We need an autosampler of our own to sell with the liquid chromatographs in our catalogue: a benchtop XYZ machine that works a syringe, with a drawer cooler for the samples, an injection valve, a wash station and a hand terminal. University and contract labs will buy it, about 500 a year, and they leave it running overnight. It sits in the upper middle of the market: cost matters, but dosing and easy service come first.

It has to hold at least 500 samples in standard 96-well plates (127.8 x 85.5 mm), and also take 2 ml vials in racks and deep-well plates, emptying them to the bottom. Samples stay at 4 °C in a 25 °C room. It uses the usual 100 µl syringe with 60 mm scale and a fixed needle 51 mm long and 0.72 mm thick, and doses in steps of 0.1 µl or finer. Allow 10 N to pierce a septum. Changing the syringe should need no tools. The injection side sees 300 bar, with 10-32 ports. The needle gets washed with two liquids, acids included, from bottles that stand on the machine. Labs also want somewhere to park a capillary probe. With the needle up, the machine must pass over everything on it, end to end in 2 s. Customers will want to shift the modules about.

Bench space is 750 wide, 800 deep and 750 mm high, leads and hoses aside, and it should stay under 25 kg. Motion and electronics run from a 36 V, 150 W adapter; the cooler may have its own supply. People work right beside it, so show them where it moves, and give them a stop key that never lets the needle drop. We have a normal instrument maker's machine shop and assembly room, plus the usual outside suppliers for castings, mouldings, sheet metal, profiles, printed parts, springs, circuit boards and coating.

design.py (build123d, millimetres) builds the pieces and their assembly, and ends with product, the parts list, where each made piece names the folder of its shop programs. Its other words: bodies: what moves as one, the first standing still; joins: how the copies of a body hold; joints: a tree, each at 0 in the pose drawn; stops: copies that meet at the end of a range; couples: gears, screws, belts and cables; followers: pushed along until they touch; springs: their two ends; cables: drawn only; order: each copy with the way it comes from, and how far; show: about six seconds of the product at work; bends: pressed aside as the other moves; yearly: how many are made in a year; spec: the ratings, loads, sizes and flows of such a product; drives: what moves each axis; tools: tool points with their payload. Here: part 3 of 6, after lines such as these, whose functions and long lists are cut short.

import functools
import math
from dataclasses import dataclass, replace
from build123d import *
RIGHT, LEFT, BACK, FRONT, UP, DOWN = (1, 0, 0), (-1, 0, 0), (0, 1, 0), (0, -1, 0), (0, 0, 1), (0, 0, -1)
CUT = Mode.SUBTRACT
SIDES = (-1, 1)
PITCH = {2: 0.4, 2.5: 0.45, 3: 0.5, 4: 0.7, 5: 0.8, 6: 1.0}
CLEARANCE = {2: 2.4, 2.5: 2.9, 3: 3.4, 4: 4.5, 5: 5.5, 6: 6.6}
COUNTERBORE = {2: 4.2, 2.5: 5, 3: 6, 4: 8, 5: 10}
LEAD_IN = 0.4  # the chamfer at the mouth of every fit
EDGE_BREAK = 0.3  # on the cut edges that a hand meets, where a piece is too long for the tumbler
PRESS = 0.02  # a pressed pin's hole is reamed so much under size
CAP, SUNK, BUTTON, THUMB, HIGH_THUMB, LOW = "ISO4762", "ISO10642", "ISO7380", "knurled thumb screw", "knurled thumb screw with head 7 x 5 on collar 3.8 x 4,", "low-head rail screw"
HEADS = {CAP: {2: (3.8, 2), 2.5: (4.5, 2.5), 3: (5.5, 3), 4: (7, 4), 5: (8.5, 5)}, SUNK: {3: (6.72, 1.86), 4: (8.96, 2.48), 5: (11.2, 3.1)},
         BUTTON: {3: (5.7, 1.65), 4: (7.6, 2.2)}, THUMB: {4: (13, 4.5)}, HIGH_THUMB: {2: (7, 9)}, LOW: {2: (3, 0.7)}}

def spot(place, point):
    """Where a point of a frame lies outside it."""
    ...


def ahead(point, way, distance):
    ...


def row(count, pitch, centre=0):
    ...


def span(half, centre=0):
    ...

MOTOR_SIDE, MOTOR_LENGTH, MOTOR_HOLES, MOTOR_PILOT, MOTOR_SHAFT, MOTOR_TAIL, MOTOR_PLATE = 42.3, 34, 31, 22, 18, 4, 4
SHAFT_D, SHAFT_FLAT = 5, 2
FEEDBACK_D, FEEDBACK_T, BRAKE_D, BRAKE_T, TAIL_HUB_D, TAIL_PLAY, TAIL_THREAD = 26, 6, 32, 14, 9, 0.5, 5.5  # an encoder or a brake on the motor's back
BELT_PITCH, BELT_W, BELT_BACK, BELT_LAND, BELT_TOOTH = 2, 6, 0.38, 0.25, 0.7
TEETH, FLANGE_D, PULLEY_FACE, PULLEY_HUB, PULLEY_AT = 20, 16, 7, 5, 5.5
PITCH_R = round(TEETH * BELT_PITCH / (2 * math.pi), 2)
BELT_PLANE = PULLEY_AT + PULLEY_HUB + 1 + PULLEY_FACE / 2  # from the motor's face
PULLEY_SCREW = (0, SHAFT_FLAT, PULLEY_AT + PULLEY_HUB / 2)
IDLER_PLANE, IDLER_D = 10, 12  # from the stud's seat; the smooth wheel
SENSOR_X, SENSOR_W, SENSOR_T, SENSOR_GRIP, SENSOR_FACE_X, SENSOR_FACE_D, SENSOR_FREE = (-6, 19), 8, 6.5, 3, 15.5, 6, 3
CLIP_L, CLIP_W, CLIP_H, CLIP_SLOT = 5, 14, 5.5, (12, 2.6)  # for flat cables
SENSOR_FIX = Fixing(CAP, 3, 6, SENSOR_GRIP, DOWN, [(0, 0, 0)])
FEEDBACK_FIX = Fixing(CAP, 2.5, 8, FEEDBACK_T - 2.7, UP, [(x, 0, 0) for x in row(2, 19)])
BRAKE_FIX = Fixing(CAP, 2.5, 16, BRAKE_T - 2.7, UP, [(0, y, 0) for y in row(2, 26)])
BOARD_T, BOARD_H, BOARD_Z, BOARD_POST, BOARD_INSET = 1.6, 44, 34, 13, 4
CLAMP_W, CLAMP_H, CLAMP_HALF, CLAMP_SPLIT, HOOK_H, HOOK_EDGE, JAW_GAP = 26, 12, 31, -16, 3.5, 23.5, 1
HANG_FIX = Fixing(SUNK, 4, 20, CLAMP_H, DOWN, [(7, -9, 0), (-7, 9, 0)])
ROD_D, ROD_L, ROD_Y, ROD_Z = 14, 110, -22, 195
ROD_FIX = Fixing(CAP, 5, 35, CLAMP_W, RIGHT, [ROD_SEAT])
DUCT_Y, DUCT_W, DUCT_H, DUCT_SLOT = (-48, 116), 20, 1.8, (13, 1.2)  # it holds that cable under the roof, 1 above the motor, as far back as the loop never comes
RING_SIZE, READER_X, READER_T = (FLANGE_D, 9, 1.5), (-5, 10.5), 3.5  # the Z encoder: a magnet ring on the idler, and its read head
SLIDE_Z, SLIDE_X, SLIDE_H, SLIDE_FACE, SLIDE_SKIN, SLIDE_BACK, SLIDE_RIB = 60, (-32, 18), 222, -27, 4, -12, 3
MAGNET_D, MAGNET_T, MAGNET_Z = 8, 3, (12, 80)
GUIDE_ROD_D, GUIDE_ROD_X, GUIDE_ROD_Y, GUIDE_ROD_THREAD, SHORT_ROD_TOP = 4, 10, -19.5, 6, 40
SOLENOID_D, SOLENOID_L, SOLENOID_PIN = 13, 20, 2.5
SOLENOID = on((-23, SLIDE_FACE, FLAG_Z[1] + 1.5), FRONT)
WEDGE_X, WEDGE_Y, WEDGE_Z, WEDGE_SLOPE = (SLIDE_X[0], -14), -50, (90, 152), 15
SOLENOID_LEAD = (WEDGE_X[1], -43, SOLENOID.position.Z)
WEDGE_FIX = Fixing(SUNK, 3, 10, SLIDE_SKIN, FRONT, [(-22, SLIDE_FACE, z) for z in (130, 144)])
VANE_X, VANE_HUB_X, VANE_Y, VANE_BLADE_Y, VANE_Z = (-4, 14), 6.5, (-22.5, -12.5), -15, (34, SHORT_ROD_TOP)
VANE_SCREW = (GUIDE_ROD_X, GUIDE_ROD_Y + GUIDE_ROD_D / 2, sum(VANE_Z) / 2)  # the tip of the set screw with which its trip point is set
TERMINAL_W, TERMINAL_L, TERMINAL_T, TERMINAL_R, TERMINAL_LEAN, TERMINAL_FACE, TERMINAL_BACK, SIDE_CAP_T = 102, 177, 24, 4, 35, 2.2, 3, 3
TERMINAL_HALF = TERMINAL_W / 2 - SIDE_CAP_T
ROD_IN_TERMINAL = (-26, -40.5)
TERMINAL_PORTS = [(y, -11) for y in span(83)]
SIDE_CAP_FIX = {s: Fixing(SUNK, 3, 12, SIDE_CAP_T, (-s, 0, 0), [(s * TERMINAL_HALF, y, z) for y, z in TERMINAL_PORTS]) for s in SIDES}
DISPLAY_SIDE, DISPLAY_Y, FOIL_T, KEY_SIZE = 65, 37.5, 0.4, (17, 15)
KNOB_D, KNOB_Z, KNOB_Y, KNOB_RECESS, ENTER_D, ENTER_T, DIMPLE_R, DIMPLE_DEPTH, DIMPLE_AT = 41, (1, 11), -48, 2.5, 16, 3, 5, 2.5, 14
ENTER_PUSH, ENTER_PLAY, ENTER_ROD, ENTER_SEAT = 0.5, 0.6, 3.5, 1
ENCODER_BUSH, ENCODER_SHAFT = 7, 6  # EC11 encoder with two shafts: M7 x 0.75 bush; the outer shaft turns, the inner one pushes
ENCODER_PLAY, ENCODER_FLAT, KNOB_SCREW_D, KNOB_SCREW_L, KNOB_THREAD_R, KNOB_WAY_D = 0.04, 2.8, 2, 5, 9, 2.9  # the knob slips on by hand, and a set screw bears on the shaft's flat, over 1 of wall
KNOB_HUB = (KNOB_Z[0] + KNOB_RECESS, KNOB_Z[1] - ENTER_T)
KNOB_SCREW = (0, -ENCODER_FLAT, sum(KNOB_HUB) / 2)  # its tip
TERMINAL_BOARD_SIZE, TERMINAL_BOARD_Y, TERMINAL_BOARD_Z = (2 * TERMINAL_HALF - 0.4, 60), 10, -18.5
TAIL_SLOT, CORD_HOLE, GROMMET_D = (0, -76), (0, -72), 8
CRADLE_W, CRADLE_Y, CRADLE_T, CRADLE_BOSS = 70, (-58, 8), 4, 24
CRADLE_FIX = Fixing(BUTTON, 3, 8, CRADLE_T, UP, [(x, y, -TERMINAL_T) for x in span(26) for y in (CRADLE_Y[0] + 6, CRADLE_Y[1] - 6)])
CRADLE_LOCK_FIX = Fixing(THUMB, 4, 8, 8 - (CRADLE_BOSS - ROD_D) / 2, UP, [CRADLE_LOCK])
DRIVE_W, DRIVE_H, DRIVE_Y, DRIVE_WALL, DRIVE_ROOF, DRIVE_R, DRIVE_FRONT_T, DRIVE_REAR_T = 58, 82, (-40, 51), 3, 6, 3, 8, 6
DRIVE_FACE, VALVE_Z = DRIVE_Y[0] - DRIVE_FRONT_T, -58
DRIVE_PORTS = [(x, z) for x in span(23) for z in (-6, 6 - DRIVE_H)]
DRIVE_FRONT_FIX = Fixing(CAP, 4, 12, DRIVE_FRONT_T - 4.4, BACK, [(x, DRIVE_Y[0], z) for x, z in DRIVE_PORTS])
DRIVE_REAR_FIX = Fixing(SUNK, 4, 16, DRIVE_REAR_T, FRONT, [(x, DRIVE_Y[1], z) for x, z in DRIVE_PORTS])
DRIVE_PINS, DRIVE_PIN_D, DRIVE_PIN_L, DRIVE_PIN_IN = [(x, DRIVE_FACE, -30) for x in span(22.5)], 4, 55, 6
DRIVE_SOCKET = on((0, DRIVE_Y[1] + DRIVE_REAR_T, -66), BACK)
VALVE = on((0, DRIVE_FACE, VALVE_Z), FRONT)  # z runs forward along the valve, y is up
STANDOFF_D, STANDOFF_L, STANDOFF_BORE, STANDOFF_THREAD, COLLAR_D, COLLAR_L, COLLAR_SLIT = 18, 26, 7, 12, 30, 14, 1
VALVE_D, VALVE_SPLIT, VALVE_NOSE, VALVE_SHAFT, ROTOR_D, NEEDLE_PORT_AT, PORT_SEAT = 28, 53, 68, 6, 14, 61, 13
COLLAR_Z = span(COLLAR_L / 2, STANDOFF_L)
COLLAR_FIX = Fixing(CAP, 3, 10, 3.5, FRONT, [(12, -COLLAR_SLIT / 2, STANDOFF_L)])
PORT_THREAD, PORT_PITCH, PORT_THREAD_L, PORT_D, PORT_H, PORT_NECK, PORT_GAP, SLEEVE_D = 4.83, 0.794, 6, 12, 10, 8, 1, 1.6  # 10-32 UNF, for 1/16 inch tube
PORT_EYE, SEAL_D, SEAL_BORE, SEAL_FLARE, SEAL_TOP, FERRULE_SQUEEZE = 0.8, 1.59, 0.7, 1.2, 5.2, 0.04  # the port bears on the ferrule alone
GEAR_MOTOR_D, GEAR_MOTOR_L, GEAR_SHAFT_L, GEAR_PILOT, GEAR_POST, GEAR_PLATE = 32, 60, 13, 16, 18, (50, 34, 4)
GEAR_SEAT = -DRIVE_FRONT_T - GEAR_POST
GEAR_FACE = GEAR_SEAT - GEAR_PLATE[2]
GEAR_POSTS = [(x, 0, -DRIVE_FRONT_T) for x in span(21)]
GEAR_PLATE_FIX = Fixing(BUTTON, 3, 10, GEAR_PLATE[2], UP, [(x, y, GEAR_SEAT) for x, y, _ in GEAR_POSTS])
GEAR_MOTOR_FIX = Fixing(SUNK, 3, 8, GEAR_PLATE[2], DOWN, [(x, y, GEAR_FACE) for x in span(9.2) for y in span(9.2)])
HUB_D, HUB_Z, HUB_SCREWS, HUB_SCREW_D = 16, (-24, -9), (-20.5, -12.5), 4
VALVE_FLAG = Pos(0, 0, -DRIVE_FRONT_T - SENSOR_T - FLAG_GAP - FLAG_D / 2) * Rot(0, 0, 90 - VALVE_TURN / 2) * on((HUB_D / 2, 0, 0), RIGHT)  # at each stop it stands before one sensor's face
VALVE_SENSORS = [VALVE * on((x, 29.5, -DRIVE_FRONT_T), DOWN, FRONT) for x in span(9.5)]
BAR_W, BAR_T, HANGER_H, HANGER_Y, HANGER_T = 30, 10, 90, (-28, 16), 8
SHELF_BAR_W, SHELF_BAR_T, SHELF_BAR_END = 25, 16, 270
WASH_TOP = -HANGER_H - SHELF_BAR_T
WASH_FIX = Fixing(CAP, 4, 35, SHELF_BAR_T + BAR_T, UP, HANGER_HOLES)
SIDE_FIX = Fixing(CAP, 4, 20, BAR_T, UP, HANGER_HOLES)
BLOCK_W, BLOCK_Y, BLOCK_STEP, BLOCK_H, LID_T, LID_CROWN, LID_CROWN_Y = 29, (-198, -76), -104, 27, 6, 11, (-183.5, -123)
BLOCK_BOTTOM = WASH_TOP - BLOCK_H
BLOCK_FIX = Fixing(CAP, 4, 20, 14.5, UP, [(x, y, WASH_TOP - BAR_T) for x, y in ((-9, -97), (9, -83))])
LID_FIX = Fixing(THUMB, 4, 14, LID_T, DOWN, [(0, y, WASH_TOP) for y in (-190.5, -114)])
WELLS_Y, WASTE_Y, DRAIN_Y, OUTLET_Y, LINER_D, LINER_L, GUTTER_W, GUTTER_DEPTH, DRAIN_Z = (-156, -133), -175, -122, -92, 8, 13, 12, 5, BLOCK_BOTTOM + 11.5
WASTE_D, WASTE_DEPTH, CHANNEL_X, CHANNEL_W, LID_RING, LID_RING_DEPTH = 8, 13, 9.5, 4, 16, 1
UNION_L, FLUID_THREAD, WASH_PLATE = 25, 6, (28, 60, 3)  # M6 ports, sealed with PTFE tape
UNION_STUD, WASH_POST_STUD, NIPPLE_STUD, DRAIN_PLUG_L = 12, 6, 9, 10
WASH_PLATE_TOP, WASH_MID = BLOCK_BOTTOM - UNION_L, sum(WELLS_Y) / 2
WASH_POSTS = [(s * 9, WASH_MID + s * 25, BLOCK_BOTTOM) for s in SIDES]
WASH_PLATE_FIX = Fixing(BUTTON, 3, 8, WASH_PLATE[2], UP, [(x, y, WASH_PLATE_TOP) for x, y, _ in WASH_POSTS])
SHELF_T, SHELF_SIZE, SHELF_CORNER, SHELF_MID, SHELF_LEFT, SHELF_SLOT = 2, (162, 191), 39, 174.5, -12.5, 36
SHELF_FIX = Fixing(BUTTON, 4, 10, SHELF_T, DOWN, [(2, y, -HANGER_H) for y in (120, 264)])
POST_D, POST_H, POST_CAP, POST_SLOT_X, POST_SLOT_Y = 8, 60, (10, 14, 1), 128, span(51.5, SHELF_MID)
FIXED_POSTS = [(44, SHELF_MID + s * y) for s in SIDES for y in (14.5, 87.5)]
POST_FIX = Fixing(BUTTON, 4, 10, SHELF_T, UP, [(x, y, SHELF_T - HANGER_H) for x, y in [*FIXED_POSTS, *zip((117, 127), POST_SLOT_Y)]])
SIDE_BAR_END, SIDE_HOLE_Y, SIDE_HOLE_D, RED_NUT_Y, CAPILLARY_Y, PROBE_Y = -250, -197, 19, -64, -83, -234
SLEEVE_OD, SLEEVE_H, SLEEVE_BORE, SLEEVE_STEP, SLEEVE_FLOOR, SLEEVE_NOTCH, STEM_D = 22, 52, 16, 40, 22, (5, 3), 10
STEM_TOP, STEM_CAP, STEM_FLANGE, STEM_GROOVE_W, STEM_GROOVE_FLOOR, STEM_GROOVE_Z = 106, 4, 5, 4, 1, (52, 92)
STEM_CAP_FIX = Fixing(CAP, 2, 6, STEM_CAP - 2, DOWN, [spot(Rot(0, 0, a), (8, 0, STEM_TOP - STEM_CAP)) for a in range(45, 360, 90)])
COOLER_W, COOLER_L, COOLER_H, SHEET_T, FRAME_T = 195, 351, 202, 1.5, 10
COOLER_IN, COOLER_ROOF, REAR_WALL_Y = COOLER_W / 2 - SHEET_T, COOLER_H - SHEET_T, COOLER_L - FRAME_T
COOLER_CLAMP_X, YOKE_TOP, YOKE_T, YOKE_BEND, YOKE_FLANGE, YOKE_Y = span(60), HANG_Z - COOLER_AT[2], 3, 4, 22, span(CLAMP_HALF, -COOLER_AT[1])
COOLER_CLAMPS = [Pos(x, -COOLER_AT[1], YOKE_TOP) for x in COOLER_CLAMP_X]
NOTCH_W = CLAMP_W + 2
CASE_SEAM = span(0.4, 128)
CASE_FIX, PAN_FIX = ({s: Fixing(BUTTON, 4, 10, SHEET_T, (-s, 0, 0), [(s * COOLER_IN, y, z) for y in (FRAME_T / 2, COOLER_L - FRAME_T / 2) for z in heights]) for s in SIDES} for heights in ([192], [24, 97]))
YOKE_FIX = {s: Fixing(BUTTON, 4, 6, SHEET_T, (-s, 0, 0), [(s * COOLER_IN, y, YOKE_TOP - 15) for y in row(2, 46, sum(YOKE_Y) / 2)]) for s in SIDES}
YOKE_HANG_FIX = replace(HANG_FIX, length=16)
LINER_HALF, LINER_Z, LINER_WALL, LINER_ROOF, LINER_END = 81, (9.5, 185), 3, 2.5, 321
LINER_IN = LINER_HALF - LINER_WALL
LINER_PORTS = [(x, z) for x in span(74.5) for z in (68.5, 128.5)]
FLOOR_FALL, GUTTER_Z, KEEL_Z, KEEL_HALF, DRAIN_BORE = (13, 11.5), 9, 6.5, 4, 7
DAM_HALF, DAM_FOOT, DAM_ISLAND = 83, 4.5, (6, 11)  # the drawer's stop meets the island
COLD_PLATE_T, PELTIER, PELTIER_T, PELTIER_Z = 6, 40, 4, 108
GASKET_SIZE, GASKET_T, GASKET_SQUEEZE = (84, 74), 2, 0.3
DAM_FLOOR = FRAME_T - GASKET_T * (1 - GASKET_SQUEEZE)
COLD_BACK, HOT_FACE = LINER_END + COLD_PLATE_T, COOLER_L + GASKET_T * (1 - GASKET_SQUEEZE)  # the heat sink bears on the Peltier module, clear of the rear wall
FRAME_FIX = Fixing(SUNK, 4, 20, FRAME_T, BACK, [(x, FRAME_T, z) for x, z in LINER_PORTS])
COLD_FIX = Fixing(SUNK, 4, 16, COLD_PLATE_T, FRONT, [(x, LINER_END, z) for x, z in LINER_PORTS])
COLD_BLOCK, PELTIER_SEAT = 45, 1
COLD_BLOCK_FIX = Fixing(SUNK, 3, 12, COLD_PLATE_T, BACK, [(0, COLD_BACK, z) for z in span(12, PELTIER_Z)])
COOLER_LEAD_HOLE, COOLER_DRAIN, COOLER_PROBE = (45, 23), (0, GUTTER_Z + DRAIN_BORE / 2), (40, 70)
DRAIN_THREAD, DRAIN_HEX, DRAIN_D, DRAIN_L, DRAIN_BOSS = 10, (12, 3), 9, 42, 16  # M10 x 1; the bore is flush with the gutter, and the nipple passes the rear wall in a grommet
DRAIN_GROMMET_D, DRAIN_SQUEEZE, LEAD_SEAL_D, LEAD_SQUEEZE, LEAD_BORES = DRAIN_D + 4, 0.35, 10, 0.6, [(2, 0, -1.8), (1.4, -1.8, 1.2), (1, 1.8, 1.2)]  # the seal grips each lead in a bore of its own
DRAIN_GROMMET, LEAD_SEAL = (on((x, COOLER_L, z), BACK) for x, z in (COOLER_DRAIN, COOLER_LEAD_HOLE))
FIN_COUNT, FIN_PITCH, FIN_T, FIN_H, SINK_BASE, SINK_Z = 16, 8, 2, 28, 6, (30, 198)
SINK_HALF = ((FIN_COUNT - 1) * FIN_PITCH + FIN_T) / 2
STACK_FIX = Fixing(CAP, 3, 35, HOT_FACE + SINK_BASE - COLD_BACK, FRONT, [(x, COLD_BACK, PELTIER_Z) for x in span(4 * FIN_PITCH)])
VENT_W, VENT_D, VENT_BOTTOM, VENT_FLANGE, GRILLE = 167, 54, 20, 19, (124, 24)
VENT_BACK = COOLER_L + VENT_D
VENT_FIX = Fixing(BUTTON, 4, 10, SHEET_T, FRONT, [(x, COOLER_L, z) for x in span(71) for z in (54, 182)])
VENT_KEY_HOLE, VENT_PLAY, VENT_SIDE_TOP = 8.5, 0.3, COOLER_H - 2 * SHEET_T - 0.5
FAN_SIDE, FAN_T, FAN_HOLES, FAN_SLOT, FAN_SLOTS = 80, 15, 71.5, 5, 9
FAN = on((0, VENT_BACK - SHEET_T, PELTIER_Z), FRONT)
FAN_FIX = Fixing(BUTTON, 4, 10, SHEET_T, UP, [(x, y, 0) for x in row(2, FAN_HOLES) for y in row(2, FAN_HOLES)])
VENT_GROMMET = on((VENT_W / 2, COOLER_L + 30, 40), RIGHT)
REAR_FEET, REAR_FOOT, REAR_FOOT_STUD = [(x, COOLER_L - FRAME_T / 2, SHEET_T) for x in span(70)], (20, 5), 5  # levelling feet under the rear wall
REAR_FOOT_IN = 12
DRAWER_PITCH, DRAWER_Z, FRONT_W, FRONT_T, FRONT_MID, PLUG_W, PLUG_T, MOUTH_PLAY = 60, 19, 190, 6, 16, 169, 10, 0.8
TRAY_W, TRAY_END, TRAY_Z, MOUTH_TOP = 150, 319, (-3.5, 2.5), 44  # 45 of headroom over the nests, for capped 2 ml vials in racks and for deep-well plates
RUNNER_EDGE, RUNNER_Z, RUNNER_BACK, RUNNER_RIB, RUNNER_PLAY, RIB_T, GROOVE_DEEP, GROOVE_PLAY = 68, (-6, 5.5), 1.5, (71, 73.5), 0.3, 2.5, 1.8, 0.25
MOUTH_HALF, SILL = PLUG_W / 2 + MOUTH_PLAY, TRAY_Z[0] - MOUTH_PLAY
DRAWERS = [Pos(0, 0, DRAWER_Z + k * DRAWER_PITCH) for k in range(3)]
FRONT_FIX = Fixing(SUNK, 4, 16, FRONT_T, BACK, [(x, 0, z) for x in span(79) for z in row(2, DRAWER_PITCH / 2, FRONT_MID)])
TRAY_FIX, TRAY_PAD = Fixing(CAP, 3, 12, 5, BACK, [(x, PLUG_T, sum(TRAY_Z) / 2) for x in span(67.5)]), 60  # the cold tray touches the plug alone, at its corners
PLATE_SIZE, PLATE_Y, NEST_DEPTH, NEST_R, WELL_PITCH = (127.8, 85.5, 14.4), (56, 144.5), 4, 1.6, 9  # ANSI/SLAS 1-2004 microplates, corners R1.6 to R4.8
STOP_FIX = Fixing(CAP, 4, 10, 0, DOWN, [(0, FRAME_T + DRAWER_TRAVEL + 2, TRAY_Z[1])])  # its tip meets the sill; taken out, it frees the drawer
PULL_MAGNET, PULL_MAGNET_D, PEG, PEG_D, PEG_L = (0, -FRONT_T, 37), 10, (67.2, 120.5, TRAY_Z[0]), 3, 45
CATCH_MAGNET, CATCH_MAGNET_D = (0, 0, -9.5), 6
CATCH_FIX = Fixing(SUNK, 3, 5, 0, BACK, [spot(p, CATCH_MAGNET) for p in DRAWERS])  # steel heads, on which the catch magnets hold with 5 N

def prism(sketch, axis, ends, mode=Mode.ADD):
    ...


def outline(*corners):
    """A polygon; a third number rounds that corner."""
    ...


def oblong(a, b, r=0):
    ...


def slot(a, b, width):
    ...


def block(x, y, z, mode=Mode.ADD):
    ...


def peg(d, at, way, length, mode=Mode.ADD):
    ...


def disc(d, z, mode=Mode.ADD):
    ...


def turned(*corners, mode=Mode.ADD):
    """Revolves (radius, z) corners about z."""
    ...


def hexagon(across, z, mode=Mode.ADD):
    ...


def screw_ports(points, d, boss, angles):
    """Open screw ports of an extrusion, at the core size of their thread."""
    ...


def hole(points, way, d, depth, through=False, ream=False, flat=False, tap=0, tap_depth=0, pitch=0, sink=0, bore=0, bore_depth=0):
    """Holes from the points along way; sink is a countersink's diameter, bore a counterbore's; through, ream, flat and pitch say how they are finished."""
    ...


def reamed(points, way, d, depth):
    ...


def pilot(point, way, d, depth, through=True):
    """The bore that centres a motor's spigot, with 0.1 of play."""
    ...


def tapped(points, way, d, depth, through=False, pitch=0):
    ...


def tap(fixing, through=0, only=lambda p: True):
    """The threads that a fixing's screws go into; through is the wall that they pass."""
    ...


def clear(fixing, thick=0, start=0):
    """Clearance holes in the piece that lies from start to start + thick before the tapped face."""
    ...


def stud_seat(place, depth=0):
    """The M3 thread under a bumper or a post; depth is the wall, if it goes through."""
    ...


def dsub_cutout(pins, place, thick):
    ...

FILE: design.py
def make_guide_vane():
    (left, right), (front, back) = VANE_X, VANE_Y
    with BuildPart() as vane:  # the slide's rib keeps it from turning
        prism(outline((left, back), (left, VANE_BLADE_Y), (VANE_HUB_X, VANE_BLADE_Y, 2), (VANE_HUB_X, front), (right, front), (right, back)), "Z", VANE_Z)
        reamed([(GUIDE_ROD_X, GUIDE_ROD_Y, VANE_Z[1])], DOWN, GUIDE_ROD_D, VANE_Z[1] - VANE_Z[0])
        tapped([(GUIDE_ROD_X, back, VANE_SCREW[2])], FRONT, 3, back - VANE_SCREW[1] + 1, True)
    return vane.part


def make_solenoid_housing():
    low, high = WEDGE_Z
    with BuildPart() as housing:
        prism(outline((SLIDE_FACE, low), (SLIDE_FACE, high), (WEDGE_Y, high, 2), (WEDGE_Y, low + WEDGE_SLOPE, 2), (SLIDE_FACE - 3, low)), "X", WEDGE_X)
        hole([spot(SOLENOID, (0, 0, 0))], FRONT, 7, SLIDE_FACE - WEDGE_Y, True, bore=SOLENOID_D + 0.1, bore_depth=SOLENOID_L)
        tap(WEDGE_FIX)
        hole([SOLENOID_LEAD], LEFT, 3, 5, True)  # for the coil's lead
    return housing.part


# ================================================================ Terminal
def terminal_outline():
    return oblong(span(TERMINAL_L / 2), (-TERMINAL_T, 0), TERMINAL_R)


def terminal_section():
    floor, edges = TERMINAL_BACK - TERMINAL_T, span(TERMINAL_BOARD_SIZE[1] / 2, TERMINAL_BOARD_Y)
    with BuildSketch() as section:
        add(terminal_outline())
        add(oblong(span(TERMINAL_L / 2 - TERMINAL_FACE), (floor, -TERMINAL_FACE), 2), mode=CUT)
        screw_ports(TERMINAL_PORTS, 3, 3.7, (0, 180))
        for s, y in zip(SIDES, edges):  # the board slides in between two grooved ribs
            add(oblong((y - s * 1.5, y + s * 2.4), (floor, TERMINAL_BOARD_Z + BOARD_T + 2.2)))
        add(oblong((edges[0] - 0.2, edges[1] + 0.2), (TERMINAL_BOARD_Z, TERMINAL_BOARD_Z + BOARD_T + 0.2)), mode=CUT)
    return section.sketch


def display_opening(grow=0):
    return oblong(span(DISPLAY_SIDE / 2 + grow), span(DISPLAY_SIDE / 2 + grow, DISPLAY_Y), 2)


def make_terminal_body():
    face = (-TERMINAL_FACE, 0)
    with BuildPart() as body:
        prism(terminal_section(), "X", span(TERMINAL_HALF))
        prism(display_opening(), "Z", face, CUT)
        prism(slot((-8, TAIL_SLOT[1]), (8, TAIL_SLOT[1]), 4.2), "Z", face, CUT)  # for the keypad's tail
        hole([(0, KNOB_Y, 0)], DOWN, ENCODER_BUSH + 0.2, TERMINAL_FACE, True)
        hole([(*CORD_HOLE, -TERMINAL_T)], UP, GROMMET_D, TERMINAL_BACK, True)
        tap(CRADLE_FIX, TERMINAL_BACK)
        for s in SIDES:
            tap(SIDE_CAP_FIX[s])
    return body.part


def make_terminal_cap():
    with BuildPart() as cap:
        prism(terminal_outline(), "X", (TERMINAL_HALF, TERMINAL_W / 2))
        clear(SIDE_CAP_FIX[1])
    return cap.part


def make_knob():
    (low, high), (under, seat), r, bore = KNOB_Z, KNOB_HUB, KNOB_D / 2, ENCODER_SHAFT / 2
    with BuildPart() as knob:
        turned((ENTER_D / 2, low), (r - 0.5, low), (r, low + 0.5), (r, high - 0.8), (r - 0.8, high), (ENTER_D / 2, high), (ENTER_D / 2, seat), (bore, seat), (bore, under + LEAD_IN), (bore + LEAD_IN, under), (ENTER_D / 2, under))
        with Locations((0, -DIMPLE_AT, high + DIMPLE_R - DIMPLE_DEPTH)):  # a finger's dimple
            Sphere(DIMPLE_R, mode=CUT)
        hole([(0, -r, KNOB_SCREW[2])], BACK, KNOB_WAY_D, r - KNOB_THREAD_R)  # the way in for the set screw and its tap's shank
        tapped([(0, -KNOB_THREAD_R, KNOB_SCREW[2])], BACK, KNOB_SCREW_D, KNOB_THREAD_R - bore + 0.5, True)
    return knob.part


def make_enter_button():
    """It stands still in the knob, on the encoder's inner shaft."""
    with BuildPart() as button:
        disc(ENTER_D - ENTER_PLAY, (0, ENTER_T))
        chamfer(button.edges().filter_by(GeomType.CIRCLE), 0.5)
        disc(ENTER_ROD + 0.1, (0, ENTER_SEAT), CUT)
    return button.part


def cradle_section():
    with BuildSketch() as section:
        add(oblong(CRADLE_Y, (-TERMINAL_T - CRADLE_T, -TERMINAL_T), 1))
        add(oblong(span(4, ROD_IN_TERMINAL[0]), (ROD_IN_TERMINAL[1], -TERMINAL_T)))
        with Locations(ROD_IN_TERMINAL):
            Circle(CRADLE_BOSS / 2)
            Circle(ROD_D / 2 + 0.1, mode=CUT)
    return section.sketch


def make_terminal_cradle():
    with BuildPart() as cradle:
        prism(cradle_section(), "X", span(CRADLE_W / 2))
        clear(CRADLE_FIX)
        tap(CRADLE_LOCK_FIX, (CRADLE_BOSS - ROD_D) / 2 + 1)
    return cradle.part


def make_terminal_rod():
    with BuildPart() as rod:
        disc(ROD_D, (0, ROD_L))
        chamfer(rod.edges().filter_by(GeomType.CIRCLE), 0.6)
        tap(replace(ROD_FIX, way=UP, points=[(0, 0, 0)]))
    return rod.part


# ================================================================ Valve drive
def drive_outline():
    return oblong(span(DRIVE_W / 2), (-DRIVE_H, 0), DRIVE_R)


def drive_section():
    with BuildSketch() as section:
        add(drive_outline())
        add(oblong(span(DRIVE_W / 2 - DRIVE_WALL), (DRIVE_WALL - DRIVE_H, -DRIVE_ROOF), 1), mode=CUT)
        screw_ports(DRIVE_PORTS, 4, 4, (-70, 45, -110, 135))
    return section.sketch


def make_drive_housing():
    with BuildPart() as housing:
        prism(drive_section(), "Y", DRIVE_Y)
        tap(DRIVE_FRONT_FIX)
        tap(DRIVE_REAR_FIX)
        tap(HANG_FIX, DRIVE_ROOF)
    return housing.part


def make_drive_front():
    with BuildPart() as front:
        prism(drive_outline(), "Y", (DRIVE_FACE, DRIVE_Y[0]))
        clear(DRIVE_FRONT_FIX, DRIVE_FRONT_T)
        tapped([spot(VALVE, (0, 0, 0))], BACK, STANDOFF_THREAD, DRIVE_FRONT_T, True, pitch=1)
        reamed(DRIVE_PINS, BACK, DRIVE_PIN_D - PRESS, DRIVE_FRONT_T)
        tapped([spot(VALVE, p) for p in GEAR_POSTS], FRONT, 3, 5.3)
        for place in VALVE_SENSORS:
            tap(SENSOR_FIX.moved(place))
    return front.part


def make_drive_rear():
    with BuildPart() as rear:
        prism(drive_outline(), "Y", (DRIVE_Y[1], DRIVE_Y[1] + DRIVE_REAR_T))
        clear(DRIVE_REAR_FIX)
        dsub_cutout(9, DRIVE_SOCKET, DRIVE_REAR_T)
    return rear.part


def make_gear_motor_plate():
    with BuildPart() as plate:
        prism(oblong(span(GEAR_PLATE[0] / 2), span(GEAR_PLATE[1] / 2), 14), "Z", (GEAR_FACE, GEAR_SEAT))
        pilot((0, 0, GEAR_FACE), UP, GEAR_PILOT, GEAR_PLATE[2])
        clear(GEAR_MOTOR_FIX)
        clear(GEAR_PLATE_FIX)
    return plate.part


def make_valve_coupling():
    with BuildPart() as hub:
        disc(HUB_D, HUB_Z)
        chamfer(hub.edges().filter_by(GeomType.CIRCLE), 0.4)
        reamed([(0, 0, HUB_Z[1])], DOWN, VALVE_SHAFT, HUB_Z[1] - HUB_Z[0])
        tapped([(0, -HUB_D / 2, z) for z in HUB_SCREWS], BACK, HUB_SCREW_D, HUB_D / 2 - 2, True)
        stud_seat(VALVE_FLAG, HUB_D / 2 - 2)
    return hub.part


def make_valve_standoff():
    r, thread, bore = STANDOFF_D / 2, STANDOFF_THREAD / 2, STANDOFF_BORE / 2
    with BuildPart() as standoff:
        turned((bore, -DRIVE_FRONT_T), (thread - 0.7, -DRIVE_FRONT_T), (thread, 0.7 - DRIVE_FRONT_T), (thread, -2), (thread - 0.7, -2), (thread - 0.7, 0), (r, 0), (r, STANDOFF_L - 0.5), (r - 0.5, STANDOFF_L), (bore, STANDOFF_L))
    return standoff.part


def make_valve_collar():
    with BuildPart() as collar:  # it grips the standoff and the valve's boss together
        disc(COLLAR_D, COLLAR_Z)
        disc(STANDOFF_D, COLLAR_Z, CUT)
        block((0, COLLAR_D), span(COLLAR_SLIT / 2), COLLAR_Z, CUT)
        clear(COLLAR_FIX, COLLAR_D / 2 - 2, COLLAR_SLIT)
        tap(COLLAR_FIX, COLLAR_D / 2 - 3)
    return collar.part


def make_needle_port():
    r, thread = PORT_D / 2, PORT_THREAD / 2
    with BuildPart() as port:
        turned((SLEEVE_D / 2, -PORT_THREAD_L), (thread - 0.55, -PORT_THREAD_L), (thread, 0.55 - PORT_THREAD_L), (thread, -1.5), (thread - 0.55, -1.5), (thread - 0.55, 0), (r - 0.3, 0), (r, 0.3), (r, PORT_H - 0.3), (r - 0.3, PORT_H),
               (PORT_NECK / 2, PORT_H), (PORT_EYE / 2, PORT_H - (PORT_NECK - PORT_EYE) / 2), (PORT_EYE / 2, SEAL_TOP), (SLEEVE_D / 2, SEAL_TOP))
    return port.part


# ================================================================ Wash station, shelf and side bar
def make_hanger():
    front, back = HANGER_Y
    with BuildPart() as hanger:
        prism(outline((front, 0), (back, 0), (back, -HANGER_T), (front + HANGER_T, -HANGER_T, 8), (front + HANGER_T, BAR_T - HANGER_H, 8), (back, BAR_T - HANGER_H), (back, -HANGER_H), (front, -HANGER_H)), "X", span(CLAMP_W / 2))
        tap(HANG_FIX, HANGER_T)
        tap(WASH_FIX, BAR_T)
    return hanger.part


def make_shelf_bar():
    with BuildPart() as bar:
        block(span(SHELF_BAR_W / 2), (HANGER_Y[0], SHELF_BAR_END), (WASH_TOP, -HANGER_H))
        clear(WASH_FIX, SHELF_BAR_T)
        tap(SHELF_FIX)
    return bar.part


def make_wash_bar():
    with BuildPart() as bar:
        block(span(BAR_W / 2), (BLOCK_STEP + 0.3, HANGER_Y[1]), (WASH_TOP - BAR_T, WASH_TOP))
        clear(WASH_FIX, BAR_T, SHELF_BAR_T)
        tap(BLOCK_FIX)
    return bar.part


def make_wash_block():
    gutter = WASH_TOP - GUTTER_DEPTH
    with BuildPart() as wash:
        prism(oblong(span(BLOCK_W / 2), BLOCK_Y, 4), "Z", (BLOCK_BOTTOM, WASH_TOP))
        block(span(BLOCK_W), (BLOCK_STEP, BLOCK_Y[1]), (WASH_TOP - BAR_T, WASH_TOP), CUT)
        # solvent wells up through the liners, spills into the gutter and leaves by the drain
        prism(oblong(span(GUTTER_W / 2), (WELLS_Y[0] - 7, DRAIN_Y + 3.5), 3), "Z", (gutter, WASH_TOP), CUT)
        # the waste has a deeper channel of its own, past the wells to the drain
        peg(WASTE_D, (0, WASTE_Y, WASH_TOP), DOWN, WASTE_DEPTH, CUT)
        corners = [(0, WASTE_Y), (CHANNEL_X, WASTE_Y), (CHANNEL_X, DRAIN_Y), (0, DRAIN_Y)]
        for a, b in zip(corners, corners[1:]):
            prism(slot(a, b, CHANNEL_W), "Z", (WASH_TOP - WASTE_DEPTH, WASH_TOP), CUT)
        hole([(0, y, gutter) for y in WELLS_Y], DOWN, LINER_D, LINER_L + 1 - GUTTER_DEPTH, flat=True)
        hole([(0, DRAIN_Y, gutter)], DOWN, 6, gutter - DRAIN_Z + 3.5)
        hole([(0, BLOCK_Y[1], DRAIN_Z)], FRONT, 5, BLOCK_Y[1] - DRAIN_Y, tap=FLUID_THREAD, tap_depth=DRAIN_PLUG_L + 1.5, pitch=1)
        hole([(0, OUTLET_Y, BLOCK_BOTTOM)], UP, 5, DRAIN_Z + 1 - BLOCK_BOTTOM, tap=FLUID_THREAD, tap_depth=NIPPLE_STUD + 1.5, pitch=1)
        tapped([(0, y, BLOCK_BOTTOM) for y in WELLS_Y], UP, FLUID_THREAD, BLOCK_H - LINER_L - 1, True)
        tapped(WASH_POSTS, UP, 3, WASH_POST_STUD + 0.8)
        tap(LID_FIX)
        clear(BLOCK_FIX, BLOCK_H - BAR_T)
    return wash.part


def make_wash_lid():
    top = WASH_TOP + LID_CROWN
    with BuildPart() as lid:
        prism(outline((-BLOCK_W / 2, BLOCK_Y[0], 4), (BLOCK_W / 2, BLOCK_Y[0], 4), (BLOCK_W / 2, BLOCK_STEP), (-BLOCK_W / 2, BLOCK_STEP)), "Z", (WASH_TOP, WASH_TOP + LID_T))
        block(span(BLOCK_W / 2), LID_CROWN_Y, (WASH_TOP + LID_T, top))
        for y, d in ((WELLS_Y[0], 5), (WELLS_Y[1], 5), (WASTE_Y, 2.5)):  # a funnel in a shallow recess
            peg(LID_RING, (0, y, top), DOWN, LID_RING_DEPTH, CUT)
            hole([(0, y, top - LID_RING_DEPTH)], DOWN, d, LID_CROWN - LID_RING_DEPTH, True, sink=d + 4)
        clear(LID_FIX)
    return lid.part


def make_wash_plate():
    with BuildPart() as plate:
        prism(oblong(span(WASH_PLATE[0] / 2), span(WASH_PLATE[1] / 2, WASH_MID), 2), "Z", (WASH_PLATE_TOP - WASH_PLATE[2], WASH_PLATE_TOP))
        hole([(0, y, WASH_PLATE_TOP) for y in WELLS_Y], DOWN, CLEARANCE[6], WASH_PLATE[2], True)
        clear(WASH_PLATE_FIX)
    return plate.part


def make_shelf():
    right, (front, back), z = SHELF_LEFT + SHELF_SIZE[0], span(SHELF_SIZE[1] / 2, SHELF_MID), (-HANGER_H, SHELF_T - HANGER_H)
    with BuildPart() as shelf:
        prism(outline((SHELF_LEFT, front, 1), (right - SHELF_CORNER, front, 2), (right, front + SHELF_CORNER, 2), (right, back - SHELF_CORNER, 2), (right - SHELF_CORNER, back, 2), (SHELF_LEFT, back, 1)), "Z", z)
        for x, y, _ in SHELF_FIX.points:
            prism(slot((x, y - SHELF_SLOT + 2), (x, y), CLEARANCE[4]), "Z", z, CUT)
        for y in POST_SLOT_Y:  # two posts slide to suit the bottles
            prism(slot((POST_SLOT_X - SHELF_SLOT / 2 + 2, y), (POST_SLOT_X + SHELF_SLOT / 2 - 2, y), CLEARANCE[4]), "Z", z, CUT)
        hole([(x, y, z[1]) for x, y in FIXED_POSTS], DOWN, CLEARANCE[4], SHELF_T, True)
    return shelf.part


def make_bottle_post():
    with BuildPart() as post:
        disc(POST_D, (0, POST_H))
        chamfer(post.edges().filter_by(GeomType.CIRCLE), 0.4)
        tap(replace(POST_FIX, points=[(0, 0, 0)]))
    return post.part


def make_side_bar():
    with BuildPart() as bar:
        block(span(BAR_W / 2), (SIDE_BAR_END, HANGER_Y[1]), (-HANGER_H - BAR_T, -HANGER_H))
        clear(SIDE_FIX)
        reamed([(0, PROBE_Y, -HANGER_H - BAR_T)], UP, SLEEVE_OD - PRESS, BAR_T)  # the probe's sleeve is pressed in from below
        hole([(0, SIDE_HOLE_Y, -HANGER_H)], DOWN, SIDE_HOLE_D, BAR_T, True)
        hole([(0, CAPILLARY_Y, -HANGER_H)], DOWN, 3, BAR_T, True)
        tapped([(0, RED_NUT_Y, -HANGER_H)], DOWN, 5, BAR_T, True)
    return bar.part


def make_probe_sleeve():
    r, bore = SLEEVE_OD / 2, SLEEVE_BORE / 2
    with BuildPart() as sleeve:
        turned((0, 0), (r - 0.5, 0), (r, 0.5), (r, SLEEVE_H - 0.5), (r - 0.5, SLEEVE_H), (bore, SLEEVE_H), (bore, SLEEVE_STEP), (STEM_D / 2, SLEEVE_STEP), (STEM_D / 2, SLEEVE_FLOOR), (0, SLEEVE_FLOOR))
        block(span(SLEEVE_OD), span(SLEEVE_NOTCH[0] / 2), (SLEEVE_H - SLEEVE_NOTCH[1], SLEEVE_H), CUT)
    return sleeve.part


def make_probe_stem():
    """It is parked loose in its sleeve, low enough for the head to pass over it."""
    r, rim, top = STEM_D / 2 - 0.1, SLEEVE_OD / 2, STEM_TOP - STEM_CAP
    with BuildPart() as stem:
        turned((0, SLEEVE_FLOOR), (r - 0.5, SLEEVE_FLOOR), (r, SLEEVE_FLOOR + 0.5), (r, top - STEM_FLANGE), (rim, top - STEM_FLANGE), (rim, top), (0, top))
        prism(slot(*((0, z) for z in STEM_GROOVE_Z), STEM_GROOVE_W), "X", (STEM_GROOVE_FLOOR, rim), CUT)
        hole([(0, 0, top)], DOWN, CLEARANCE[5], STEM_FLANGE)
        tap(STEM_CAP_FIX, STEM_FLANGE)
    return stem.part


def make_probe_cap():
    """It holds the end of a capillary."""
    with BuildPart() as cap:
        disc(SLEEVE_OD, (STEM_TOP - STEM_CAP, STEM_TOP))
        chamfer(cap.edges().sort_by(Axis.Z)[-1], 0.5)
        tapped([(0, 0, STEM_TOP)], DOWN, 5, STEM_CAP, True)
        clear(STEM_CAP_FIX, STEM_CAP)
    return cap.part


# ================================================================ Drawer cooler
def cover_notch(x):
    return oblong(span(NOTCH_W / 2, x), (-5, YOKE_Y[1] + 2), 2)


def case_half(seam, inside, outside):
    x = COOLER_W / 2
    prism(outline((-x, seam), (-x, outside, 2 * SHEET_T), (x, outside, 2 * SHEET_T), (x, seam), (COOLER_IN, seam), (COOLER_IN, inside, SHEET_T), (-COOLER_IN, inside, SHEET_T), (-COOLER_IN, seam)), "Y", (0, COOLER_L))
    cut = faces().filter_by(Axis.Y) + faces().filter_by_position(Axis.Z, *span(0.1, seam))
    chamfer(cut.edges(), EDGE_BREAK)  # both ends and the seam; brushed on the flat blank


def make_cooler_cover():
    with BuildPart() as cover:
        case_half(CASE_SEAM[1], COOLER_ROOF, COOLER_H)
        for at in COOLER_CLAMP_X:  # the clamps stand in these notches
            prism(cover_notch(at), "Z", (COOLER_ROOF, COOLER_H), CUT)
        for s in SIDES:
            clear(CASE_FIX[s])
            clear(YOKE_FIX[s])
    return cover.part


def make_cooler_pan():
    with BuildPart() as pan:
        case_half(CASE_SEAM[0], SHEET_T, 0)
        for s in SIDES:
            clear(PAN_FIX[s])
        hole(REAR_FEET, DOWN, CLEARANCE[REAR_FOOT_STUD], SHEET_T, True)
    return pan.part


def cooler_wall(y, post=0):
    """The plate that front frame and rear wall start from, with the threads in its edges; those for the pan go through a post."""
    prism(oblong(span(COOLER_IN), (SHEET_T, COOLER_ROOF), 2), "Y", (y, y + FRAME_T))
    for s in SIDES:
        for fixing, through in ((CASE_FIX[s], 0), (PAN_FIX[s], post)):
            tap(fixing, through, lambda p: y < p[1] < y + FRAME_T)


def mouth(play=0):
    """A drawer's mouth, or with play its plug; the sill keeps the runners in."""
    return oblong(span(MOUTH_HALF - play), (SILL + play, MOUTH_TOP - play), 2)


def dam_outline(grow=0):
    """The gasket under the lowest sill, or grown its recess, which is open to the mouth."""
    x, (island, floor), top = DAM_HALF + grow, DAM_ISLAND, DRAWER_Z + SILL + 10 * grow
    right = [(island - grow, floor + grow, 1), (island - grow, top), (x, top), (x, DAM_FOOT - grow, 2)]
    return outline(*right, *[(-c[0], *c[1:]) for c in right[::-1]])


def make_cooler_frame():
    with BuildPart() as frame:
        cooler_wall(0, COOLER_IN - MOUTH_HALF + 2)
        for place in DRAWERS:
            prism(Pos(0, place.position.Z) * mouth(), "Y", (0, FRAME_T), CUT)
        prism(dam_outline(0.3), "Y", (DAM_FLOOR, FRAME_T), CUT)
        for at in COOLER_CLAMP_X:
            prism(oblong(span(NOTCH_W / 2, at), (YOKE_TOP, COOLER_H + 5), 3), "Y", (0, FRAME_T), CUT)
        clear(FRAME_FIX)
        hole(CATCH_FIX.points, BACK, 3 - PITCH[3], 6.6, tap=3, tap_depth=5.8, pitch=PITCH[3], sink=HEADS[SUNK][3][0])  # the lowest stays blind under the dam's gasket
    return frame.part


def make_dam_gasket():
    with BuildPart() as gasket:
        prism(dam_outline(), "Z", (0, GASKET_T))
    return gasket.part


def stack_opening():
    return oblong(span(COLD_BLOCK / 2 + 0.5), span(COLD_BLOCK / 2 + 4, PELTIER_Z), 4)

def make_cooler_rear_wall():
    with BuildPart() as wall:
        cooler_wall(REAR_WALL_Y)
        prism(stack_opening(), "Y", (REAR_WALL_Y, COOLER_L), CUT)
        hole([(x, REAR_WALL_Y, z) for x, _, z in STACK_FIX.points], BACK, CLEARANCE[3], FRAME_T, True)
        for d, place in ((DRAIN_GROMMET_D, DRAIN_GROMMET), (LEAD_SEAL_D, LEAD_SEAL)):
            hole([spot(place, (0, 0, 0))], FRONT, d, FRAME_T, True)
        tap(VENT_FIX, FRAME_T)
        tapped(REAR_FEET, UP, REAR_FOOT_STUD, REAR_FOOT_IN + 4)
    return wall.part


def make_cooler_yoke():
    """A channel of stainless sheet, which leaves room for foam over the liner."""
    x, t, r, low = COOLER_IN, YOKE_T, YOKE_BEND, YOKE_TOP - YOKE_FLANGE
    with BuildPart() as yoke:
        prism(outline((-x, low), (-x, YOKE_TOP, r + t), (x, YOKE_TOP, r + t), (x, low), (x - t, low), (x - t, YOKE_TOP - t, r), (t - x, YOKE_TOP - t, r), (t - x, low)), "Y", YOKE_Y)
        for s, place in zip(SIDES, COOLER_CLAMPS):
            tap(YOKE_HANG_FIX.moved(place), t)
            tap(YOKE_FIX[s], t)
    return yoke.part


def liner_outline(keel_half, keel_z, r):
    (low, high), x = LINER_Z, LINER_HALF
    right = [(keel_half, keel_z, r), (keel_half + low - keel_z, low, 4), (x, low, 1), (x, high, 1)]
    return outline(*right, *[(-c[0], *c[1:]) for c in right[::-1]])


def liner_section():
    gutter, roof = DRAIN_BORE / 2, LINER_Z[1] - LINER_ROOF
    right = [(gutter - 1, GUTTER_Z, 1), (gutter + 2, FLOOR_FALL[1], 1), (RUNNER_EDGE - 1.6, FLOOR_FALL[0]), (LINER_IN, FLOOR_FALL[0]), (LINER_IN, roof)]
    with BuildSketch() as section:
        add(liner_outline(KEEL_HALF, KEEL_Z, 2))
        add(outline(*right, *[(-c[0], *c[1:]) for c in right[::-1]]), mode=CUT)
        screw_ports(LINER_PORTS, 4, 4.2, (0, 0, 180, 180))
        for s in SIDES:
            for place in DRAWERS:  # each runner slides in between two lipped ribs
                low, high = (place.position.Z + z for z in RUNNER_Z)
                for edge, z, way in ((RUNNER_EDGE, low, 1), (RUNNER_RIB[0], high + 0.1, -1)):
                    add(oblong((s * LINER_IN, s * (edge - 1.6)), (z - way * RIB_T, z)))
                    add(oblong((s * (edge - 0.1), s * (edge - 1.6)), (z, z + way * 1.5)))
    return section.sketch


def runner_section():
    (low, high), (inner, outer), back = RUNNER_Z, RUNNER_RIB, LINER_IN - RUNNER_BACK
    rib, lip = TRAY_Z[1] - GROOVE_DEEP + RUNNER_PLAY, TRAY_Z[1] + 2 * RUNNER_PLAY
    return outline((RUNNER_EDGE, low), (LINER_IN, low), (LINER_IN, high), (inner, high), (inner, rib), (outer, rib), (outer, lip), (back, lip), (back, TRAY_Z[0]), (RUNNER_EDGE, TRAY_Z[0]))


def make_drawer_runner():
    with BuildPart() as runner:  # the frame and the cold plate shut it in
        prism(runner_section(), "Y", span((LINER_END - FRAME_T - 1) / 2))
    return runner.part


def make_cooler_liner():
    with BuildPart() as liner:
        prism(liner_section(), "Y", (FRAME_T, LINER_END))
        tap(FRAME_FIX)
        tap(COLD_FIX)
    return liner.part


def make_cold_plate():
    with BuildPart() as plate:
        prism(liner_outline(KEEL_HALF + 1, COOLER_DRAIN[1] - DRAIN_BOSS / 2, 4), "Y", (LINER_END, COLD_BACK))
        clear(COLD_FIX)
        clear(COLD_BLOCK_FIX)
        tap(STACK_FIX, COLD_PLATE_T)
        tapped([(COOLER_DRAIN[0], COLD_BACK, COOLER_DRAIN[1])], FRONT, DRAIN_THREAD, COLD_PLATE_T, True, pitch=1)
        tapped([(COOLER_PROBE[0], COLD_BACK, COOLER_PROBE[1])], FRONT, 3, COLD_PLATE_T, True)
    return plate.part


def make_cold_block():
    with BuildPart() as cold:
        seat = HOT_FACE - PELTIER_T
        prism(oblong(span(COLD_BLOCK / 2), span(COLD_BLOCK / 2, PELTIER_Z), 3), "Y", (COLD_BACK, seat + PELTIER_SEAT))
        prism(oblong(span(PELTIER / 2 + 0.5), span(PELTIER / 2 + 0.5, PELTIER_Z), 1.6), "Y", (seat, seat + PELTIER_SEAT), CUT)  # it locates the Peltier module
        tap(COLD_BLOCK_FIX)
    return cold.part


def heat_sink_section():
    with BuildSketch() as section:
        add(oblong(span(SINK_HALF), (0, SINK_BASE)))
        with Locations((0, SINK_BASE + FIN_H / 2 - 1)), GridLocations(FIN_PITCH, 1, FIN_COUNT, 1):
            RectangleRounded(FIN_T, FIN_H + 2, 0.8)
    return section.sketch


def make_heat_sink():
    with BuildPart() as sink:
        prism(heat_sink_section(), "Z", SINK_Z)
        clear(STACK_FIX.moved(Pos(0, -HOT_FACE, 0)), SINK_BASE, HOT_FACE - COLD_BACK)
    return sink.part


def make_vent_box():
    """One blank: the back, two sides with a flange each, and the top with the grille."""
    x, t = VENT_W / 2, SHEET_T
    with BuildPart() as box:
        half = [(x - VENT_FLANGE, COOLER_L), (x, COOLER_L, 2 * t), (x, VENT_BACK, 2 * t)]
        inside = [(x - t, VENT_BACK - t, t), (x - t, COOLER_L + t, t), (x - VENT_FLANGE, COOLER_L + t)]
        prism(outline(*half, *[(-c[0], *c[1:]) for c in half[::-1] + inside[::-1]], *inside), "Z", (VENT_BOTTOM, VENT_SIDE_TOP))
        prism(outline((VENT_BACK, VENT_SIDE_TOP), (VENT_BACK, COOLER_H, 2 * t), (COOLER_L + VENT_PLAY, COOLER_H), (COOLER_L + VENT_PLAY, COOLER_ROOF), (VENT_BACK - t, COOLER_ROOF, t), (VENT_BACK - t, VENT_SIDE_TOP)), "X", span(x - 2 * t))
        prism(oblong(span(GRILLE[0] / 2), (COOLER_L - 5, COOLER_L + GRILLE[1]), 1), "Z", (COOLER_ROOF, COOLER_H), CUT)
        for a, b in fan_slots():
            prism(slot(a, b, FAN_SLOT), "Y", (VENT_BACK - t, VENT_BACK), CUT)
        clear(FAN_FIX.moved(FAN))
        clear(VENT_FIX)
        hole([(x, VENT_BACK, z) for x, _, z in VENT_FIX.points], FRONT, VENT_KEY_HOLE, t, True)  # a key reaches the screws here
        hole([spot(VENT_GROMMET, (0, 0, 0))], LEFT, GROMMET_D + 2, t, True)
    return box.part


def fan_slots():
    rows = [(z, math.sqrt((FAN_SIDE / 2 - 4) ** 2 - z ** 2)) for z in row(FAN_SLOTS, FAN_SLOT + 3)]
    return [((-x, PELTIER_Z + z), (x, PELTIER_Z + z)) for z, x in rows]


# Foam fills the case round the liner, from the frame to the rear wall
FOAM_HALF, FOAM_Y = COOLER_IN - SHEET_T, (FRAME_T, REAR_WALL_Y)
SIDE_FOAM = (FOAM_Y[1] - FOAM_Y[0], LINER_Z[1] - LINER_Z[0], COOLER_IN - LINER_HALF)
TOP_FOAM = (2 * FOAM_HALF, FOAM_Y[1] - YOKE_Y[1], 15)
YOKE_FOAM = (2 * (COOLER_IN - YOKE_T - YOKE_BEND), YOKE_Y[1] - FOAM_Y[0], YOKE_TOP - YOKE_T - LINER_Z[1])
FLOOR_FOAM = (2 * FOAM_HALF, FOAM_Y[1] - FOAM_Y[0], LINER_Z[0] - SHEET_T)
REAR_FOAM_T, REAR_FOAM_LAYERS = 5, 3  # self-adhesive sheets; the rear wall presses them by 1, and so shuts the Peltier module's room


def foam(length, width, thick):
    with BuildPart() as panel:
        block(span(length / 2), span(width / 2), (0, thick))
    return panel.part


def make_side_foam():
    return foam(*SIDE_FOAM)


def make_top_foam():
    return foam(*TOP_FOAM)


def make_yoke_foam():
    return foam(*YOKE_FOAM)


def make_floor_foam():
    _, length, thick = FLOOR_FOAM
    with BuildPart() as panel:  # the liner's keel beds into it
        add(foam(*FLOOR_FOAM))
        block(span(DRAIN_BOSS / 2 + 4), (LINER_END - sum(FOAM_Y) / 2, length), (0, thick), CUT)  # for the drain
    return panel.part


def make_rear_foam():
    z, (lead_x, lead_z) = (0, REAR_FOAM_T), COOLER_LEAD_HOLE
    with BuildPart() as panel:
        block(span(LINER_HALF), LINER_Z, z)
        prism(stack_opening(), "Z", z, CUT)
        hole([(x, y, 0) for x, _, y in STACK_FIX.points], UP, 6, REAR_FOAM_T, True)
        prism(slot(COOLER_DRAIN, (COOLER_DRAIN[0], 0), DRAIN_BOSS), "Z", z, CUT)
        for a, b in (((14, PELTIER_Z - COLD_BLOCK / 2), COOLER_PROBE), (COOLER_PROBE, (lead_x, lead_z + 15)), ((lead_x, lead_z + 15), COOLER_LEAD_HOLE)):  # the leads' way
            prism(slot(a, b, 9), "Z", z, CUT)
    return panel.part


def make_sink_gasket():
    with BuildPart() as gasket:  # it keeps damp air from the cold block
        prism(oblong(span(GASKET_SIZE[0] / 2), span(GASKET_SIZE[1] / 2, PELTIER_Z), 3), "Z", (0, GASKET_T))
        prism(stack_opening(), "Z", (0, GASKET_T), CUT)
        hole([(x, z, 0) for x, _, z in STACK_FIX.points], UP, CLEARANCE[STACK_FIX.d], GASKET_T, True)
    return gasket.part


def make_drawer_tray():
    x, top, (inner, outer) = TRAY_W / 2, TRAY_Z[1], RUNNER_RIB
    with BuildPart() as tray:
        prism(outline((-x, PLUG_T), (-TRAY_PAD, PLUG_T), (3 - TRAY_PAD, PLUG_T + 1, 4), (TRAY_PAD - 3, PLUG_T + 1, 4), (TRAY_PAD, PLUG_T), (x, PLUG_T), (x, TRAY_END, 2), (-x, TRAY_END, 2)), "Z", TRAY_Z)
        for edges in ((inner - GROOVE_PLAY, outer + GROOVE_PLAY), (-TRAY_W, RUNNER_BACK - inner)):  # for the runners' ribs
            block(edges, (0, 2 * TRAY_END), (top - GROOVE_DEEP, top), CUT)
        for y in PLATE_Y:  # a nest for each plate, open below to the cold air
            prism(oblong(span(PLATE_SIZE[0] / 2 + 0.3), span(PLATE_SIZE[1] / 2 + 0.3, y), NEST_R), "Z", (top - NEST_DEPTH, top), CUT)
            prism(oblong(span(PLATE_SIZE[0] / 2 - 4), span(PLATE_SIZE[1] / 2 - 4, y), 8), "Z", TRAY_Z, CUT)
        for s in SIDES:
            prism(oblong((s * 8, s * (x - 12)), (PLATE_Y[1] + 52, TRAY_END - 10), 8), "Z", TRAY_Z, CUT)
        tap(STOP_FIX, top - TRAY_Z[0])
        reamed([(*PEG[:2], top)], DOWN, PEG_D - PRESS, top - TRAY_Z[0])
        tap(TRAY_FIX)
    return tray.part


def make_drawer_front():
    with BuildPart() as front:
        prism(oblong(span(FRONT_W / 2), span(DRAWER_PITCH / 2 - 0.4, FRONT_MID), 2), "Y", (-FRONT_T, 0))
        clear(FRONT_FIX)
        hole([PULL_MAGNET], BACK, PULL_MAGNET_D + 0.1, MAGNET_T, flat=True)
        hole([CATCH_MAGNET], FRONT, CATCH_MAGNET_D + 0.1, MAGNET_T, flat=True)
    return front.part


def make_drawer_plug():
    with BuildPart() as plug:  # it insulates the drawer's mouth, and keeps the cold tray from the front
        prism(mouth(MOUTH_PLAY), "Y", (0, PLUG_T))
        for x, _, z in TRAY_FIX.points:  # for the heads
            prism(slot((x, z), (x, z - PLUG_T), COUNTERBORE[3] + 0.5), "Y", (0, PLUG_T - TRAY_FIX.grip), CUT)
        tap(FRONT_FIX, PLUG_T)
        clear(TRAY_FIX)
    return plug.part


# ================================================================ Bought parts
@functools.cache
def make_screw(standard, d, length):
    (across, high), r, tip = HEADS[standard][d], d / 2, 0.12 * d
    shank = [(0, -length), (r - tip, -length), (r, tip - length)]
    with BuildPart() as screw:
        if standard == SUNK:
            turned(*shank, (r, -high), (across / 2, 0), (0, 0))
        elif standard == BUTTON:
            turned(*shank, (r, 0), (across / 2, 0), (across / 2, 0.2 * high), (0.36 * across, 0.72 * high), (0.22 * across, high), (0, high))
        elif standard == HIGH_THUMB:  # its collar keeps the knurl clear of the needle guides
            turned(*shank, (r, 0), (0.95 * d, 0), (0.95 * d, 2 * d), (across / 2, 2 * d), (across / 2, high - 0.3), (across / 2 - 0.3, high), (0, high))
        else:
            turned(*shank, (r, 0), (across / 2, 0), (across / 2, high - 0.1 * d), (across / 2 - 0.1 * d, high), (0, high))
        top = 0 if standard == SUNK else high
        if standard not in (THUMB, HIGH_THUMB):
            hexagon(0.8 * d if standard == CAP else 0.62 * d, (top - 0.55 * high, top), CUT)
    return screw.part


@functools.cache
def make_set_screw(d, length):
    with BuildPart() as screw:
        turned((0, -length), (0.38 * d, -length), (d / 2, 0.12 * d - length), (d / 2, 0), (0, 0))
        hexagon(d / 2, (-0.4 * length, 0), CUT)
    return screw.part


@functools.cache
def make_tube(d, bore, length):
    """Pins, magnets, spacers, washers, liners and bearing rings."""
    with BuildPart() as tube:
        disc(d, (0, length))
        if bore:
            disc(bore, (0, length), CUT)
    return tube.part


@functools.cache
def make_nut(across, d, high):
    with BuildPart() as nut:
        hexagon(across, (0, high))
        disc(d, (0, high), CUT)
    return nut.part


def make_threaded_rod(d, length):
    with BuildPart() as rod:
        disc(d, (-length, 0))
    return rod.part


@functools.cache
def make_stud_post(across, d, length, stud, bore=0):
    """A hexagon post with a stud below and a thread in its top."""
    with BuildPart() as post:
        hexagon(across, (0, length))
        disc(d, (-stud, 0))
        disc(d, (length - 8, length), CUT)
        if bore:
            disc(bore, (-stud, length), CUT)
    return post.part


def tail_holes(side, length):
    return [ahead(p, DOWN, length) for p in FEEDBACK_FIX.points + BRAKE_FIX.points * (side > BRAKE_D)]


def make_stepper(side, length, fixing, deep):
    with BuildPart() as motor:
        for z, corner in (((-8, 0), 0.08), ((9 - length, -8), 0.13), ((-length, 9 - length), 0.08)):  # front cap, laminations, rear cap
            h, c = side / 2, corner * side
            prism(outline((-h, c - h), (c - h, -h), (h - c, -h), (h, c - h), (h, h - c), (h - c, h), (c - h, h), (-h, h - c)), "Z", z)
        disc(MOTOR_PILOT, (0, 2))
        disc(SHAFT_D + 0.1, (-length, 2), CUT)
        disc(0.5 * side + 0.4, (8.5 - length, -7.5), CUT)
        for p in fixing.points:
            peg(fixing.d, p, DOWN, deep, CUT)
        for p in tail_holes(side, length):
            peg(FEEDBACK_FIX.d, p, UP, TAIL_THREAD, CUT)
    return motor.part


def make_stepper_rotor(side, length):
    with BuildPart() as rotor:
        disc(SHAFT_D, (-length - MOTOR_TAIL, MOTOR_SHAFT))
        disc(0.5 * side, (8.6 - length, -7.6))
        block(span(SHAFT_D), (SHAFT_FLAT, SHAFT_D), (5, MOTOR_SHAFT), CUT)
    return rotor.part


def make_tail_case(d, thick, fixing):
    """The fixed part of an encoder or a brake, on a motor's back."""
    with BuildPart() as case:
        disc(d, (-thick, 0))
        disc(TAIL_HUB_D + 2 * TAIL_PLAY, (-MOTOR_TAIL - TAIL_PLAY, 0), CUT)
        clear(fixing, thick)
    return case.part


def make_tail_hub(bore):
    with BuildPart() as hub:
        disc(TAIL_HUB_D, (-MOTOR_TAIL, -TAIL_PLAY))
        disc(bore, (-MOTOR_TAIL, 0), CUT)
    return hub.part


def make_ring_reader():
    with BuildPart() as reader:
        block(READER_X, span(SENSOR_W / 2), (0, READER_T))
        clear(SENSOR_FIX, READER_T)
    return reader.part


def make_cable_clip():
    with BuildPart() as clip:
        block(span(CLIP_L / 2), span(CLIP_W / 2), (0, CLIP_H))
        block(span(CLIP_L), span(CLIP_SLOT[0] / 2), (CLIP_H - 1 - CLIP_SLOT[1], CLIP_H - 1), CUT)
    return clip.part


def make_cable_duct():
    with BuildPart() as duct:
        length = span((DUCT_Y[1] - DUCT_Y[0]) / 2)
        block(length, span(DUCT_W / 2), (0, DUCT_H))
        block(length, span(DUCT_SLOT[0] / 2), span(DUCT_SLOT[1] / 2, DUCT_H / 2), CUT)
    return duct.part


def toothed_wheel(middle, toothed=True):
    """Rim and flanges of a GT2 wheel."""
    r, (low, high) = PITCH_R - BELT_LAND, span(PULLEY_FACE / 2, middle)
    with BuildSketch(mode=Mode.PRIVATE) as rim:
        Circle(r if toothed else IDLER_D / 2)
        if toothed:
            with PolarLocations(r, TEETH):
                Polygon((0.3, 0.78), (-0.75, 0.48), (-0.75, -0.48), (0.3, -0.78), align=None, mode=CUT)
    prism(rim.sketch, "Z", (low, high))
    disc(FLANGE_D, (low - 1, low))
    disc(FLANGE_D, (high, high + 1))


def make_pulley():
    with BuildPart() as pulley:
        toothed_wheel(BELT_PLANE)
        disc(FLANGE_D, (PULLEY_AT, PULLEY_AT + PULLEY_HUB))
        disc(SHAFT_D, (0, 2 * BELT_PLANE), CUT)
        peg(3, PULLEY_SCREW, BACK, FLANGE_D, CUT)
    return pulley.part
